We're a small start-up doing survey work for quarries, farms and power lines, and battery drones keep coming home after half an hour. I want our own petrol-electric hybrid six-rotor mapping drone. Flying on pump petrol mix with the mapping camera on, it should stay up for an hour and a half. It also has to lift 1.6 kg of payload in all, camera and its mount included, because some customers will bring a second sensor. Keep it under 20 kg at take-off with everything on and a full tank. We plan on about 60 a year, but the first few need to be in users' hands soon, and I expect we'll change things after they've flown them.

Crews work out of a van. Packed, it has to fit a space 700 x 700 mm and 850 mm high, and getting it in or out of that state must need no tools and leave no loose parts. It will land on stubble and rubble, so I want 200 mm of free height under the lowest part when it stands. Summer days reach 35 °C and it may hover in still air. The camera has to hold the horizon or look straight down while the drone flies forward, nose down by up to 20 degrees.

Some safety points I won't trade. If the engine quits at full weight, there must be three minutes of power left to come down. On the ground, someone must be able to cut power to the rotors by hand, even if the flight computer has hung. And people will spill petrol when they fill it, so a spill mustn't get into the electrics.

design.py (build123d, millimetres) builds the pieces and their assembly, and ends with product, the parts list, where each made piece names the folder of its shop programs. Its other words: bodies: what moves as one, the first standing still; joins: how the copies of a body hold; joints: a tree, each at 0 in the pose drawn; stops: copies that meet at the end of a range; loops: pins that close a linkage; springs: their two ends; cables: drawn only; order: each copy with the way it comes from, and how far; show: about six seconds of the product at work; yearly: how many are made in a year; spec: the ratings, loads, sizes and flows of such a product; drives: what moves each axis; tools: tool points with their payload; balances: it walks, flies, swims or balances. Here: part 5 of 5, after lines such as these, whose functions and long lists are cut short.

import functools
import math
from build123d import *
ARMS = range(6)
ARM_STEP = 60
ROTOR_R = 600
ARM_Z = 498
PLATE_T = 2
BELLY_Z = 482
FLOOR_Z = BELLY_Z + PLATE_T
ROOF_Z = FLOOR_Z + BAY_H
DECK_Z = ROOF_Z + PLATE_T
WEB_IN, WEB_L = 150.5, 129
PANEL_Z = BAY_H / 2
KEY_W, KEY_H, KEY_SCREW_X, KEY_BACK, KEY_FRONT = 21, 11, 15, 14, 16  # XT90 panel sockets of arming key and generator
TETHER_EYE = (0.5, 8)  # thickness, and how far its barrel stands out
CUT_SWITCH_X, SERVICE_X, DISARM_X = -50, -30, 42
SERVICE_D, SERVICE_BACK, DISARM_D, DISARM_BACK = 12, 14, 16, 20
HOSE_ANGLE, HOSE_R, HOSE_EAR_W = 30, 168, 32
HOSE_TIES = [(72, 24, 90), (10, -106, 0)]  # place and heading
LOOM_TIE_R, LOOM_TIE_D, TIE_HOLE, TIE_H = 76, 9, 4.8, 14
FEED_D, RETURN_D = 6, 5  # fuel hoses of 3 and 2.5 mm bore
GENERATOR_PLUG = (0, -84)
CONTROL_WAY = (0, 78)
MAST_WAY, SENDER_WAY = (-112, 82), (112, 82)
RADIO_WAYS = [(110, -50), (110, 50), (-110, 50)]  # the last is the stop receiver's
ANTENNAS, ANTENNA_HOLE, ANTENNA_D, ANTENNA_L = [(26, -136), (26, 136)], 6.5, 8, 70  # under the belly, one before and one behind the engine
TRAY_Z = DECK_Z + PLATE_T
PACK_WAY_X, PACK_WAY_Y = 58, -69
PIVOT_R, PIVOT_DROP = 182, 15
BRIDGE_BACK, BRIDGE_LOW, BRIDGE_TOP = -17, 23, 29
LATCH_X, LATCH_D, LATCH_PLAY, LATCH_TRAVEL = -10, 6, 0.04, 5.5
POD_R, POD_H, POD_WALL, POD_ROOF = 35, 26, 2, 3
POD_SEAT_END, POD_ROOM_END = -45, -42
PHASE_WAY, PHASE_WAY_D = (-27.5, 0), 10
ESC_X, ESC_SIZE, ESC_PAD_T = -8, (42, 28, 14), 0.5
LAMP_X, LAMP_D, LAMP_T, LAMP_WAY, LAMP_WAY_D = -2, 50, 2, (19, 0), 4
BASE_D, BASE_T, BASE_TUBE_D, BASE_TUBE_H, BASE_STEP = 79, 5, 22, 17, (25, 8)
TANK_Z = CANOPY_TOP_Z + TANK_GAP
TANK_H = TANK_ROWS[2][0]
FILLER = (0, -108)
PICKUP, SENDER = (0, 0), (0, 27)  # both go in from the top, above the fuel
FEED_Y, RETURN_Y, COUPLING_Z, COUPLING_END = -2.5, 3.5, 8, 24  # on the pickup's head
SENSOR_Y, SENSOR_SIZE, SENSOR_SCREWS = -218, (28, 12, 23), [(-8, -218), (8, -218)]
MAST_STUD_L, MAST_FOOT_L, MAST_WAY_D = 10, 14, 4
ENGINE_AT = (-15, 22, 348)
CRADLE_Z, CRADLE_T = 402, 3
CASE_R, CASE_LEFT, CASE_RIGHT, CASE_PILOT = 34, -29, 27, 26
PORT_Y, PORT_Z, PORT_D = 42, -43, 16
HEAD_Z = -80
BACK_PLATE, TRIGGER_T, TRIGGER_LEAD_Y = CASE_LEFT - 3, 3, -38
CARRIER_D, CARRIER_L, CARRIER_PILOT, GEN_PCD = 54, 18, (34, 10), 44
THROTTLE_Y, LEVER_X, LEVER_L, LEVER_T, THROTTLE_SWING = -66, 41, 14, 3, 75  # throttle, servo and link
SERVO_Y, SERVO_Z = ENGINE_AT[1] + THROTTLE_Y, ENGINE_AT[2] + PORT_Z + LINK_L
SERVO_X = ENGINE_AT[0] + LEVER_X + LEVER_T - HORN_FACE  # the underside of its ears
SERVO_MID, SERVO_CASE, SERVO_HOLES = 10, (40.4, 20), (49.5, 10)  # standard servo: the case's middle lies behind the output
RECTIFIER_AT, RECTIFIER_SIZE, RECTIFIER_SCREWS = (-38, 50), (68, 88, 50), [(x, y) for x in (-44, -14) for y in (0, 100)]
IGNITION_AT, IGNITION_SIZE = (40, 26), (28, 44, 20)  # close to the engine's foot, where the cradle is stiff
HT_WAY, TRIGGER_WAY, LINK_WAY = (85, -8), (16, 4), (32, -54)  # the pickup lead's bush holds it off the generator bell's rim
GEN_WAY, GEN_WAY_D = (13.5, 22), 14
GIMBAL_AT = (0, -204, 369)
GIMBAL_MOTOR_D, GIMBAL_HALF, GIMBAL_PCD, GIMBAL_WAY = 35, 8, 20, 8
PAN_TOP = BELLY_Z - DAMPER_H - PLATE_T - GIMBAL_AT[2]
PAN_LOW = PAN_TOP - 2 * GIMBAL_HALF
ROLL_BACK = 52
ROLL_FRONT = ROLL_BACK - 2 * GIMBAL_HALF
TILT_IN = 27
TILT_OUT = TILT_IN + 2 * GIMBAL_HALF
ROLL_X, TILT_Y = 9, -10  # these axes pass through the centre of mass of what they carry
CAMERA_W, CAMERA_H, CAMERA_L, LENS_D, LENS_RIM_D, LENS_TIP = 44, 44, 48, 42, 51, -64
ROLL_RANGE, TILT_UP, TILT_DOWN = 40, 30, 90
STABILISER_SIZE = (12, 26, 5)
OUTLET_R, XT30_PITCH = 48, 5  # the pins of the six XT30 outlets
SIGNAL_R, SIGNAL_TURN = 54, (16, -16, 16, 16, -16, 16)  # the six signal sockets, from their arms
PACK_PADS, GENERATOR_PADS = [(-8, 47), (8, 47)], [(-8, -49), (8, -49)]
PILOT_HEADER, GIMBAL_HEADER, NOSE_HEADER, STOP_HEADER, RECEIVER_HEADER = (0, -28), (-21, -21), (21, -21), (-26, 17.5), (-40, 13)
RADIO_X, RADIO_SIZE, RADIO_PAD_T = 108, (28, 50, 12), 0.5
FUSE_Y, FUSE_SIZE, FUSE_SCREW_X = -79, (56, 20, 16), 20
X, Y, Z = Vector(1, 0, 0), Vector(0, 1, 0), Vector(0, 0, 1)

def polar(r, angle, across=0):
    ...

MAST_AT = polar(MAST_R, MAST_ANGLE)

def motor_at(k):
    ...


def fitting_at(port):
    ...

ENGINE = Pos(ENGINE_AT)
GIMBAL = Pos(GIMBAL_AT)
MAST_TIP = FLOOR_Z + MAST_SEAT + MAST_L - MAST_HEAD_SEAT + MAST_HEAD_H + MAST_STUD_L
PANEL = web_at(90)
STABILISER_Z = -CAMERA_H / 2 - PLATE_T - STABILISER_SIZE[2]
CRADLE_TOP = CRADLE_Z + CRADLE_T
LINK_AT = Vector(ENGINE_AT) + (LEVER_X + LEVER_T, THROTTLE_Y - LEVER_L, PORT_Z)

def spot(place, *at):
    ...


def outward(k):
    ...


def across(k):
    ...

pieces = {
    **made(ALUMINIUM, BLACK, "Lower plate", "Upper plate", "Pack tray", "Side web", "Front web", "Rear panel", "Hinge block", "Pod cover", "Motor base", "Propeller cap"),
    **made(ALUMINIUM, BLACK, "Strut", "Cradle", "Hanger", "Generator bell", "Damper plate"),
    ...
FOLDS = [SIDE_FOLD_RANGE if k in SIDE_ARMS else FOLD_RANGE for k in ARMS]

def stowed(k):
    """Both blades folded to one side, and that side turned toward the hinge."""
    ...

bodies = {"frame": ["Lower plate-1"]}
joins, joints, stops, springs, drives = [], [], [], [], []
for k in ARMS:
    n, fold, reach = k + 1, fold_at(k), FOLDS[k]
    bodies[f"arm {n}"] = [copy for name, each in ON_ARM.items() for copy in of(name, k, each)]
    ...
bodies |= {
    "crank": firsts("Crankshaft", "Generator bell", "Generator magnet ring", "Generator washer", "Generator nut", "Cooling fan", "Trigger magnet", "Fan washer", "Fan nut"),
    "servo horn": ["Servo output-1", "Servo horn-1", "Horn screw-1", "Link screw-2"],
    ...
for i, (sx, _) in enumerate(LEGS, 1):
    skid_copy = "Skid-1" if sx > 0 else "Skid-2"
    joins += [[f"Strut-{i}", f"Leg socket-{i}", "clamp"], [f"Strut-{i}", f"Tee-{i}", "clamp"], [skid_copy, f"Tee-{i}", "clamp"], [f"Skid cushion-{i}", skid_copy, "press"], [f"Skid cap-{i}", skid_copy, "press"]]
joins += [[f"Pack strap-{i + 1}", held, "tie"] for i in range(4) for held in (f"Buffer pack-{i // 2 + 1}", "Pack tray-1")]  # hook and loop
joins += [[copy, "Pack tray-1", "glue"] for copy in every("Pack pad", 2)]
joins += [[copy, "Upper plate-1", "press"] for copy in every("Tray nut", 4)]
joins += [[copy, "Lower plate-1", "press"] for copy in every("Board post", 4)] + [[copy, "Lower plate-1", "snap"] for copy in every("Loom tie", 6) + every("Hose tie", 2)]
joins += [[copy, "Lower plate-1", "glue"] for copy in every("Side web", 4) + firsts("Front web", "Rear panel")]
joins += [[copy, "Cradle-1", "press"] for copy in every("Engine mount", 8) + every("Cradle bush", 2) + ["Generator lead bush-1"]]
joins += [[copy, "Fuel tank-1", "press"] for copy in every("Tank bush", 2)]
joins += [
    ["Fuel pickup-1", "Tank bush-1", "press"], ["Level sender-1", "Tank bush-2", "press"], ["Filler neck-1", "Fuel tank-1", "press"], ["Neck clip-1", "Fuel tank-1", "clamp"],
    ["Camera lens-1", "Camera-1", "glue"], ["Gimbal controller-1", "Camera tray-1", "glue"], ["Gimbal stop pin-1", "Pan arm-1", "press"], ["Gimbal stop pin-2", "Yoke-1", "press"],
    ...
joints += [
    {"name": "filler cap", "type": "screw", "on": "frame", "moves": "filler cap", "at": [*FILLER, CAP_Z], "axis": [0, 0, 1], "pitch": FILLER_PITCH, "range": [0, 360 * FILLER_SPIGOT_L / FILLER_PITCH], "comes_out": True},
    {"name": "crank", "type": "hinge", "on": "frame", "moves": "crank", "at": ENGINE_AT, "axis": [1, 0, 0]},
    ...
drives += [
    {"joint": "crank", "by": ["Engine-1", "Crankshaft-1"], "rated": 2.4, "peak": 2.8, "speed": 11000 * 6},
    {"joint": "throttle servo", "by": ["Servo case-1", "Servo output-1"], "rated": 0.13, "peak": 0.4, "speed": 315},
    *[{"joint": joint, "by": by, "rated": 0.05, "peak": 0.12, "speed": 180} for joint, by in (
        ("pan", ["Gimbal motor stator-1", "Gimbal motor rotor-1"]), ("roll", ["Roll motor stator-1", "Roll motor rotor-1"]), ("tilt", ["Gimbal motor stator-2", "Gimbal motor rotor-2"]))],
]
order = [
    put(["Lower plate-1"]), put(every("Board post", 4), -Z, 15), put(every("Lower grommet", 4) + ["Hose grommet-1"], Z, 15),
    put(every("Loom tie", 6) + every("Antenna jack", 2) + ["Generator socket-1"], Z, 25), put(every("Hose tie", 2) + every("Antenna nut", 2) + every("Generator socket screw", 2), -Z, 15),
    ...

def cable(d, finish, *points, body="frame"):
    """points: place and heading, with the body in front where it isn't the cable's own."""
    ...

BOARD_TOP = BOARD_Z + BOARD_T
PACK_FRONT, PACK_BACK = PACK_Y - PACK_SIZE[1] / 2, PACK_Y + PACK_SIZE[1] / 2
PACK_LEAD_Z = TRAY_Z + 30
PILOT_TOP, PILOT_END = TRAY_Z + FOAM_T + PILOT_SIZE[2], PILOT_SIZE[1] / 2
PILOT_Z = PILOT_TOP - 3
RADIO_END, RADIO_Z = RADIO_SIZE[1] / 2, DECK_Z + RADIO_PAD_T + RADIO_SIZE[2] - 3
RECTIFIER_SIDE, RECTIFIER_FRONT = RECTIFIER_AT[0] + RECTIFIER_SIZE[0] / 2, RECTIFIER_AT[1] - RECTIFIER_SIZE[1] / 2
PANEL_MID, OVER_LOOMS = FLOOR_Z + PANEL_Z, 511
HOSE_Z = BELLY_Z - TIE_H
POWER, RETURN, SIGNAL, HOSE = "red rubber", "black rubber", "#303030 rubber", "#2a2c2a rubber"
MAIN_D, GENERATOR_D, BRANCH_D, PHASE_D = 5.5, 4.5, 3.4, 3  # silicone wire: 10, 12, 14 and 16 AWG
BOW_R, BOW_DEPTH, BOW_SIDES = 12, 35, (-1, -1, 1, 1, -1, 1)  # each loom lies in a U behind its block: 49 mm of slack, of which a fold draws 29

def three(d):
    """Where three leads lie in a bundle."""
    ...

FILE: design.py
def arm_cables(k):
    arm, out, at = f"arm {k + 1}", outward(k), lambda r, y, z: (*polar(r, ARM_STEP * k, y), z)
    esc_end, esc_top, cover = ROTOR_R + ESC_X - ESC_SIZE[0] / 2, ARM_Z - POD_H / 2 + ESC_PAD_T + ESC_SIZE[2], ARM_Z - POD_H / 2 - PLATE_T
    side, r = BOW_SIDES[k], LOOM_TIE_R + 3

    def lead(d, finish, start, stacked, y, z):
        """One above the other in the tie and the bow, side by side from the block on."""
        high, aside = ARM_Z + stacked, side * across(k)
        bow = [(0, 0, out), (1, BOW_R, aside), (1, BOW_DEPTH - BOW_R, aside), (2, BOW_DEPTH, out), (3, BOW_DEPTH - BOW_R, -aside), (3, BOW_R, -aside), (4, 0, out)]
        return cable(d, finish, start, (at(LOOM_TIE_R - 3, 0, high), out), *[(at(r + i * BOW_R, side * across_by, high), way) for i, across_by, way in bow],
                     (at(PIVOT_R + BRIDGE_BACK - 5, y, ARM_Z + z), out), (arm, at(PIVOT_R - 3, y, ARM_Z + z), out), (arm, at(ROTOR_R + POD_ROOM_END + 3, y, ARM_Z + z), out),
                     (arm, at(esc_end, y, ARM_Z + z - 1.5), out))

    return [
        *[lead(BRANCH_D, finish, (at(OUTLET_R, pole * XT30_PITCH / 2, BOARD_TOP + 2.6), out), stacked, pole * 1.8, -1.2) for pole, stacked, finish in ((1, -2.7, RETURN), (-1, 0.7, POWER))],
        lead(2, SIGNAL, ((*polar(SIGNAL_R, ARM_STEP * k + SIGNAL_TURN[k]), BOARD_TOP), Z), 3.4, 0, 2),
        *[cable(PHASE_D, RETURN, *[(at(ROTOR_R + PHASE_WAY[0] + x, y, z), Z) for z in (esc_top, ARM_Z + POD_H / 2 + BASE_STEP[1] - 1.5)], body=arm) for x, y in three(PHASE_D)],
        cable(1.5, SIGNAL, (at(ROTOR_R + LAMP_WAY[0], 0, cover), Z), (at(ROTOR_R + LAMP_WAY[0], 0, cover + 3), Z), (at(esc_end + ESC_SIZE[0], 0, cover + 9), -out), body=arm),
    ]


def pack_lead(side):
    """From a pack's front, down through the tray, and back under it."""
    x = side * PACK_WAY_X
    return ((x, PACK_FRONT, PACK_LEAD_Z), -Y), ((x, PACK_WAY_Y - 1.5, PACK_LEAD_Z - 17), -Z), ((x, PACK_WAY_Y - 1.5, TRAY_Z + 2), -Z), ((x, PACK_FRONT, 508), Y)


def generator_leads(side, finish):
    """A loose bow from the controller on its rubber mounts up to the plug, and the socket's tail to the board."""
    x, y = GENERATOR_PLUG[0] + 5 * side, GENERATOR_PLUG[1]
    start, low = RECTIFIER_AT[0] - 8 + 5 * side, CRADLE_TOP + 16
    return [
        cable(MAIN_D, finish, ((start, RECTIFIER_FRONT, CRADLE_TOP + 28), -Y), ((start + 4, -58 + 3 * side, low), (0.3, -1, 0)), ((x, y, BELLY_Z - 32), Z), ((x, y, FLOOR_Z - KEY_FRONT), Z)),
        cable(MAIN_D, finish, ((x, y, FLOOR_Z + KEY_BACK), Z), ((x + 1.5 * side, y + 17.5, FLOOR_Z + KEY_BACK + 17), Y), ((*GENERATOR_PADS[side > 0], BOARD_TOP + 6), -Z), ((*GENERATOR_PADS[side > 0], BOARD_TOP), -Z)),
    ]


def generator_phase(i):
    (x, y), face = three(GENERATOR_D)[i], ENGINE_AT[0] + CASE_RIGHT + CARRIER_L - 1.5
    x, y = GEN_WAY[0] - x, GEN_WAY[1] + y
    low, high = ENGINE_AT[2] + 37 + (x - GEN_WAY[0]), CRADLE_TOP + 17 + (x - GEN_WAY[0])
    return cable(GENERATOR_D, RETURN, ((face, y, low), -X), ((x, y, low + face - x), Z), ((x, y, CRADLE_TOP + 1.5), Z), ((RECTIFIER_SIDE, y, high), -X))


def down_the_side(port, y, aside, out, wide=0):
    """From a tank fitting's coupling over the tank's edge, and down outside the covers through the plate's ear."""
    along, r = Vector(*polar(1, HOSE_ANGLE), 0), HOSE_R + out
    at = lambda reach, z, more=wide: (*polar(reach, HOSE_ANGLE, aside + more), z)
    top = TANK_Z + TANK_H + 4
    return [(spot(fitting_at(port), COUPLING_END, y, COUPLING_Z), along), (at(r - 44, top), along), (at(r - 22, top), along), (at(r, top - 22), -Z), (at(r, BELLY_Z - 2, 0), -Z)]


def fuel_hose(d, y, lane, low):
    """Under the plate through its two ties, then in a loose bend down to the carburettor; lane is its place in the ties."""
    (x0, y0, _), (x1, y1, _) = HOSE_TIES
    return cable(
        d, HOSE, *down_the_side(PICKUP, y, -lane, 2), ((118, 92 - lane, HOSE_Z - 20), (-1, 0.1, 0)), ((x0 + lane, 62, HOSE_Z - 4), (0, -1, 0.15)), ((x0 + lane, y0, HOSE_Z), -Y),
        ((48 + lane, -50, HOSE_Z), (-0.15, -1, 0)), ((x1, y1 - lane, HOSE_Z), -X), ((-64 - lane, -100 - lane, 425), (-0.4, 0.3, -1)), ((-73 - lane, -64, 335), (0, 0.4, -1)),
        (spot(ENGINE, -34, THROTTLE_Y, PORT_Z + low), X),
    )


def to_radio(way, x, y):
    """Up through a grommet of the deck, into the nearer end of the radio or the stop receiver."""
    (wx, wy), inward = RADIO_WAYS[way], (1, -1, -1)[way] * Y
    return [((wx + x, wy + y, ROOF_Z - 1), Z), ((wx + x, wy + y, DECK_Z + 2), Z), ((wx + 2 * x, math.copysign(RADIO_END, wy), RADIO_Z), inward)]


def to_controller(x, y, d):
    """Down through the plate, and in a loose bow into the generator controller's side."""
    x, y = CONTROL_WAY[0] + x, CONTROL_WAY[1] + y
    return [((x, y, FLOOR_Z + 3), -Z), ((x, y, BELLY_Z - 3), -Z), ((x + 26, y, BELLY_Z - 36), -Z), ((RECTIFIER_SIDE, y, CRADLE_TOP + 24 + d), -X)]


def gimbal_point(x, y, z):
    return spot(GIMBAL, x, y, z)


# Supply rails
#   48 V bus (44.4 to 50.4 V; 41 A in hover, 115 A peak), on the power board: the generator controller (50 A) through its 60 A fuse and an XT90 plug,
#     and two packs in series through a 100 A fuse, the arming key and a shunt on the board, which measures their current; 10 AWG.
#   Six switched outlets: a 30 A fuse and a 100 V MOSFET for each arm, between the bus and its XT30.
#   12 V 3.3 A: a 36 to 160 V converter module on the board, with a 2 A fuse to the gimbal; a regulator makes 5 V 3 A from it.
#   5 V 0.8 A: the autopilot's second supply, a converter of its own on the bus, behind its own fuse.
# Loads and inputs
#   Rotor motors 1-6: 40 A speed controller in each pod (19 A peak), three 16 AWG phase leads; a 14 AWG pair from its outlet, and a signal pair. It also lights the pod's lamp.
#   Starter-generator: three 12 AWG phases (41 A) to the generator controller, which also runs the throttle servo and feeds the ignition unit, and reports over CAN.
#   Ignition unit: fired by the crank pickup, which has its own lead.
#   Gimbal motors with their encoders and drivers, the gimbal controller with its inertial sensor, and the camera: 12 V, CAN and video, from motor to motor through their slip rings.
#   Autopilot: both 5 V supplies, bus voltage, pack current, CAN and six PWM lines by the board's header; satellite antenna, level sender, radio and service socket on its own ports.
#   Stop receiver: 5 V from the board, and its break contact in the stop loop.
#   Nose sensor: 5 V and CAN from the board. Radio: a video lead from each camera, and a coaxial lead to each antenna under the belly.
#   Service socket: both packs' balance leads and the autopilot's data, so that the packs are checked and charged in place.
# Stopping: the MOSFETs conduct only while a loop through the disarm button, the arming key's signal pins and the stop receiver is closed. Each cuts all six rotors from generator and packs,
#   without the autopilot. The button's second contact and the cut switch each open the ignition.
cables = [
    *[c for k in ARMS for c in arm_cables(k)],
    *generator_leads(-1, RETURN), *generator_leads(1, POWER), *[generator_phase(i) for i in range(3)],
    cable(MAIN_D, POWER, *pack_lead(1), ((40, 42, 510), (-0.3, 1, 0)), ((6, 104, 503), (-0.15, 1, -0.1)), ((5, WEB_IN - KEY_BACK, PANEL_MID), Y)),
    cable(MAIN_D, POWER, ((-5, WEB_IN - KEY_BACK, PANEL_MID), -Y), ((-4, 108, 502), (0.15, -1, 0)), ((PACK_PADS[1][0] + 2, 66, 510), -Y), ((*PACK_PADS[1], BOARD_TOP), -Z)),
    cable(MAIN_D, RETURN, *pack_lead(-1), ((PACK_PADS[0][0] - 6, 24, 510), (0.4, 1, 0)), ((*PACK_PADS[0], BOARD_TOP), -Z)),
    *[cable(MAIN_D, finish, ((side * 38, PACK_FRONT, PACK_LEAD_Z + 6), -Y), ((side * FUSE_SCREW_X, FUSE_Y, TRAY_Z + FUSE_SIZE[2]), -Z)) for side, finish in ((-1, POWER), (1, RETURN))],
    # the arming key's tether
    cable(1.2, RETURN, (spot(PANEL, KEY_SCREW_X, PANEL_Z - 5.25, PLATE_T + TETHER_EYE[1]), Y), (spot(PANEL, 10, PANEL_Z - 10, 34), X), (spot(PANEL, 5, PANEL_Z, KEY_FRONT), -Y)),
    # the stop loop with its receiver, and the ignition cut
    cable(2.5, SIGNAL, ((*RECEIVER_HEADER, BOARD_TOP), Z), ((-60, 24, OVER_LOOMS - 2), (-1, 0.3, 0)), ((-94, 34, OVER_LOOMS - 3), (-1, 1, 0)), *to_radio(2, 0, 0)),
    cable(2.5, SIGNAL, ((*STOP_HEADER, BOARD_TOP), Z), ((-30, 44, OVER_LOOMS + 4), Y), ((-38, 96, OVER_LOOMS - 3), (-0.1, 1, -0.2)), ((3 - DISARM_X, WEB_IN - DISARM_BACK, PANEL_MID), Y)),
    cable(2, SIGNAL, ((5 - DISARM_X, WEB_IN - DISARM_BACK, PANEL_MID - 3), -Y), ((-28, 122.5, PANEL_MID - 5), X), ((-9.5, WEB_IN - KEY_BACK, PANEL_MID - 4), Y)),
    cable(2, SIGNAL, ((-DISARM_X, WEB_IN - DISARM_BACK, PANEL_MID + 4), -Y), ((-28, 123, OVER_LOOMS), X), ((36, 123, OVER_LOOMS), X), ((-CUT_SWITCH_X - 3, WEB_IN - 16, PANEL_MID), Y)),
    cable(2, SIGNAL, ((-CUT_SWITCH_X - 1, WEB_IN - 16, PANEL_MID), -Y), ((39, 116, 497), (-0.4, -1, -0.1)), ((12, 86, 495), (-1, -0.8, 0)), *to_controller(1.5, 1.5, 2)),
    # the autopilot's ports
    cable(4, SIGNAL, ((0, -PILOT_END, PILOT_Z), -Y), ((0, -PILOT_END - 12, DECK_Z + 5), -Z), ((0, -PILOT_END - 12, ROOF_Z), -Z), ((*PILOT_HEADER, BOARD_TOP), -Z)),
    cable(3, SIGNAL, ((0, PILOT_END, PILOT_Z), Y), ((0, PILOT_END + 13, DECK_Z), -Z), *to_controller(-1, -1.2, -3)),
    cable(2.5, SIGNAL, ((*MAST_AT, MAST_TIP + 1), -Z), ((*MAST_AT, FLOOR_Z - MAST_FOOT_L - 2), -Z), ((-135, 86.5, BELLY_Z - 28), (1, -0.2, 0)), ((*MAST_WAY, BELLY_Z - 6), Z), ((*MAST_WAY, FLOOR_Z + 12), Z),
          ((-96, 78, OVER_LOOMS), (1, -0.2, 0)), ((-18, 60, OVER_LOOMS - 1), (1, -0.2, 0)), ((-4.5, 56, DECK_Z), Z), ((-4.5, PILOT_END, PILOT_Z), -Y)),
    cable(3, SIGNAL, *down_the_side(SENDER, 0, 1, -3.6, 8), ((127, 82, BELLY_Z - 17), -X), ((*SENDER_WAY, BELLY_Z - 2), Z), ((*SENDER_WAY, FLOOR_Z + 14), Z),
          ((96, 78, OVER_LOOMS + 4), (-1, -0.2, 0)), ((16, 59, OVER_LOOMS + 4.5), (-1, -0.2, 0)), ((4, 55.5, TRAY_Z + 2), Z), ((4.5, PILOT_END, PILOT_Z), -Y)),
    cable(3, SIGNAL, ((RADIO_X, -10, RADIO_Z + 3), Z), ((82, -10, 570.5), -X), ((28, -10, 570.5), -X), ((10, -10, PILOT_TOP), -Z)),
    # the service socket
    *[cable(2.5, SIGNAL, ((x - SERVICE_X, WEB_IN - SERVICE_BACK, PANEL_MID + z), -Y), ((15 + x, 116, 506 + z), (-0.7, -1, 0.5)), ((lane, 104, DECK_Z), (0, -0.1, 1)), *end) for x, z, lane, end in (
        (-3, -1, 3, [((-18, 100, 543), (-1, 0, 0.3)), ((-36, PACK_BACK, 546), -Y)]), (0, 2, 8, [((14, PILOT_END + 22, PILOT_Z + 2), -Y), ((14, PILOT_END, PILOT_Z), -Y)]),
        (3, -1, 14, [((36, PACK_BACK, 546), -Y)]))],
    # nose, gimbal and radio
    cable(2.5, SIGNAL, ((*NOSE_HEADER, BOARD_TOP), Z), ((20, -42, 509), -Y), ((18, -92, 508), (-0.1, -1, 0)), ((3, -146, PANEL_MID - 3), -Y), ((6, SENSOR_Y + SENSOR_SIZE[1] / 2, PANEL_MID - 3), -Y)),
    cable(4, SIGNAL, ((*GIMBAL_HEADER, BOARD_TOP), Z), ((-20, -42, 509), -Y), ((-18, -92, 508), (0.1, -1, 0)), ((-3, -146, PANEL_MID - 2), -Y), ((-1.2, -190, PANEL_MID - 2), -Y),
          ((-1.2, GIMBAL_AT[1], FLOOR_Z + 1), -Z), (gimbal_point(-1.2, 0, PAN_TOP), -Z)),
    cable(2, SIGNAL, (gimbal_point(2, 0, PAN_TOP), Z), ((2, GIMBAL_AT[1], FLOOR_Z + 6), Z), ((2, -190, PANEL_MID + 2), Y), ((0, -146, PANEL_MID + 3), Y), ((34, -94, OVER_LOOMS), (1, 0.5, 0)),
          ((98, -80, OVER_LOOMS - 2), (1, 0.8, 0)), *to_radio(0, -2, 1)),
    cable(2, SIGNAL, ((10, SENSOR_Y + SENSOR_SIZE[1] / 2, PANEL_MID + 2), Y), ((3.5, -146, PANEL_MID + 2), Y), ((35, -97, OVER_LOOMS), (1, 0.5, 0)), ((100, -82, OVER_LOOMS - 2), (1, 0.8, 0)), *to_radio(0, 0, -2)),
    *[cable(2, RETURN, ((x + 2.7, y + 3.6 * s, FLOOR_Z + 4), (0.6, s, 0)), ((42, -108 * s, 497), (0.6, s, 0.6)), ((62, -94 * s, OVER_LOOMS - 3), (1, 0.2 * s, 0)), ((103, -80 * s, OVER_LOOMS - 5), (1, 0.8 * s, 0)), *to_radio(way, 2, s))
      for way, ((x, y), s) in enumerate(zip(ANTENNAS, (1, -1)))],
    cable(2.5, SIGNAL, (gimbal_point(0, 0, PAN_LOW), -Z), (gimbal_point(0, 0, PAN_LOW - 4), -Z), (gimbal_point(0, 11, PAN_LOW - 15), Y), (gimbal_point(0, 34, PAN_LOW - 15), Y),
          (gimbal_point(2, ROLL_BACK - 4, PAN_LOW - 29), -Z), (gimbal_point(ROLL_X, ROLL_BACK - 4, GIMBAL_MOTOR_D / 2), -Z), body="pan"),
    cable(2, SIGNAL, (gimbal_point(ROLL_X + 12, ROLL_FRONT + 5, 12.5), (1, 0, 1)), (gimbal_point(32, ROLL_FRONT - 4, 20), (0.3, -1, 0)), (gimbal_point(TILT_OUT - 4, TILT_Y + 12, 12.5), (0, -1, -1)), body="roll"),
    cable(2, SIGNAL, (gimbal_point(TILT_IN, TILT_Y, 0), -X), (gimbal_point(CAMERA_W / 2, TILT_Y, 0), -X), body="tilt"),
    cable(2, SIGNAL, (gimbal_point(STABILISER_SIZE[0] / 2, TILT_Y, STABILISER_Z + 2.5), X), (gimbal_point(TILT_IN - 4, TILT_Y, STABILISER_Z + 2.5), X), (gimbal_point(TILT_IN + 4, TILT_Y, -GIMBAL_MOTOR_D / 2), Z), body="tilt"),
    # the engine
    cable(2.5, SIGNAL, ((SERVO_X - 20, SERVO_Y + SERVO_MID + SERVO_CASE[0] / 2, SERVO_Z), Y), ((SERVO_X - 20, RECTIFIER_FRONT, SERVO_Z), Y)),
    cable(3, SIGNAL, ((RECTIFIER_SIDE, IGNITION_AT[1] + 10, CRADLE_TOP + 13), X), ((IGNITION_AT[0] - IGNITION_SIZE[0] / 2, IGNITION_AT[1] + 10, CRADLE_TOP + 13), X)),
    cable(2.5, SIGNAL, (spot(ENGINE, BACK_PLATE, TRIGGER_LEAD_Y, 0), X), (spot(ENGINE, CASE_LEFT + 8, TRIGGER_LEAD_Y, 0), X), (spot(ENGINE, CASE_RIGHT - 12, -33, 19), (1, 0.3, 0.5)),
          ((*TRIGGER_WAY, CRADLE_Z - 6), Z), ((*TRIGGER_WAY, CRADLE_TOP + 2), Z), ((IGNITION_AT[0] - IGNITION_SIZE[0] / 2, IGNITION_AT[1] - 15, CRADLE_TOP + 16), (1, 0.7, 0))),
    cable(4, RETURN, ((IGNITION_AT[0] + IGNITION_SIZE[0] / 2, IGNITION_AT[1] - 15, CRADLE_TOP + 17), X), ((72, 4, CRADLE_TOP + 17), (1, -0.9, 0)),
          ((*HT_WAY, CRADLE_TOP + 2), -Z), ((*HT_WAY, CRADLE_Z - 4), -Z), ((84, 62, 352), (0, 0.6, -1)), ((46, 46, 250), (-0.3, -0.7, -0.7)), (spot(ENGINE, 37, 0, HEAD_Z - 36), -X)),
    fuel_hose(FEED_D, FEED_Y, RETURN_D / 2, -3), fuel_hose(RETURN_D, RETURN_Y, -FEED_D / 2, 6),
]


def rotors_turned(turns):
    return {f"rotor {k + 1}": (-1) ** k * 360 * turns for k in ARMS}


def each_arm(joint, value):
    return {f"{joint} {k + 1}": value for k in ARMS}


STOWED = {joint: value for k in ARMS for joint, value in stowed(k).items()}
show = [
    {"move": {**STOWED, **each_arm("latch", LATCH_TRAVEL)}, "seconds": 0.6},
    {"move": {f"fold {k + 1}": FOLDS[k] for k in ARMS}, "seconds": 1},
    {"move": each_arm("fold", 0), "seconds": 1},
    {"move": {**dict.fromkeys(STOWED, 0), **each_arm("latch", 0), "crank": 720, "throttle servo": -30}, "seconds": 0.6},
    {"move": {**rotors_turned(3), "crank": 2880, "throttle servo": 35, "tilt": -TILT_DOWN}, "seconds": 1.1, "steady": True},
    {"move": {**rotors_turned(6), "crank": 5040, "throttle servo": 15, "pan": 75, "roll": 20, "tilt": -45}, "seconds": 1.1, "steady": True},
    {"move": {**rotors_turned(9), "crank": 7200, "throttle servo": 0, "pan": 0, "roll": 0, "tilt": 0}, "seconds": 1.1, "steady": True},
]

product = {
    "name": "Hybrid six-rotor mapping drone",
    "yearly": 60,
    "pieces": pieces,
    "bodies": bodies,
    "joins": joins,
    "joints": joints,
    "stops": stops,
    "loops": [{"between": ["link", "throttle"], "at": list(LINK_AT + (3, 0, 0)), "axis": [1, 0, 0]}],
    "springs": springs,
    "drives": drives,
    "tools": [{"on": "Lower plate-1", "at": [*GIMBAL_AT[:2], BELLY_Z], "payload_kg": 1.6}],  # the gimbal and camera are 0.5 kg of it
    "balances": True,
    "cables": cables,
    "order": order,
    "show": show,
    "spec": {
        "grams": 12800,
        "size": [None, None, 735],
        "volts": 48,
        "watts": 1950,
        "flows": [{"of": "petrol", "in": [*FILLER, TANK_Z + TANK_H], "out": spot(fitting_at(PICKUP), COUPLING_END - 2, FEED_Y, COUPLING_Z), "bore": 1.8}],
        "loads": [{"on": f"Motor base-{k + 1}", "newtons": 54, "way": [0, 0, 1], "at": spot(motor_at(k), 0, 0, BASE_T)} for k in ARMS[:2]],  # peak thrust, on a side arm and a corner arm
    },
}
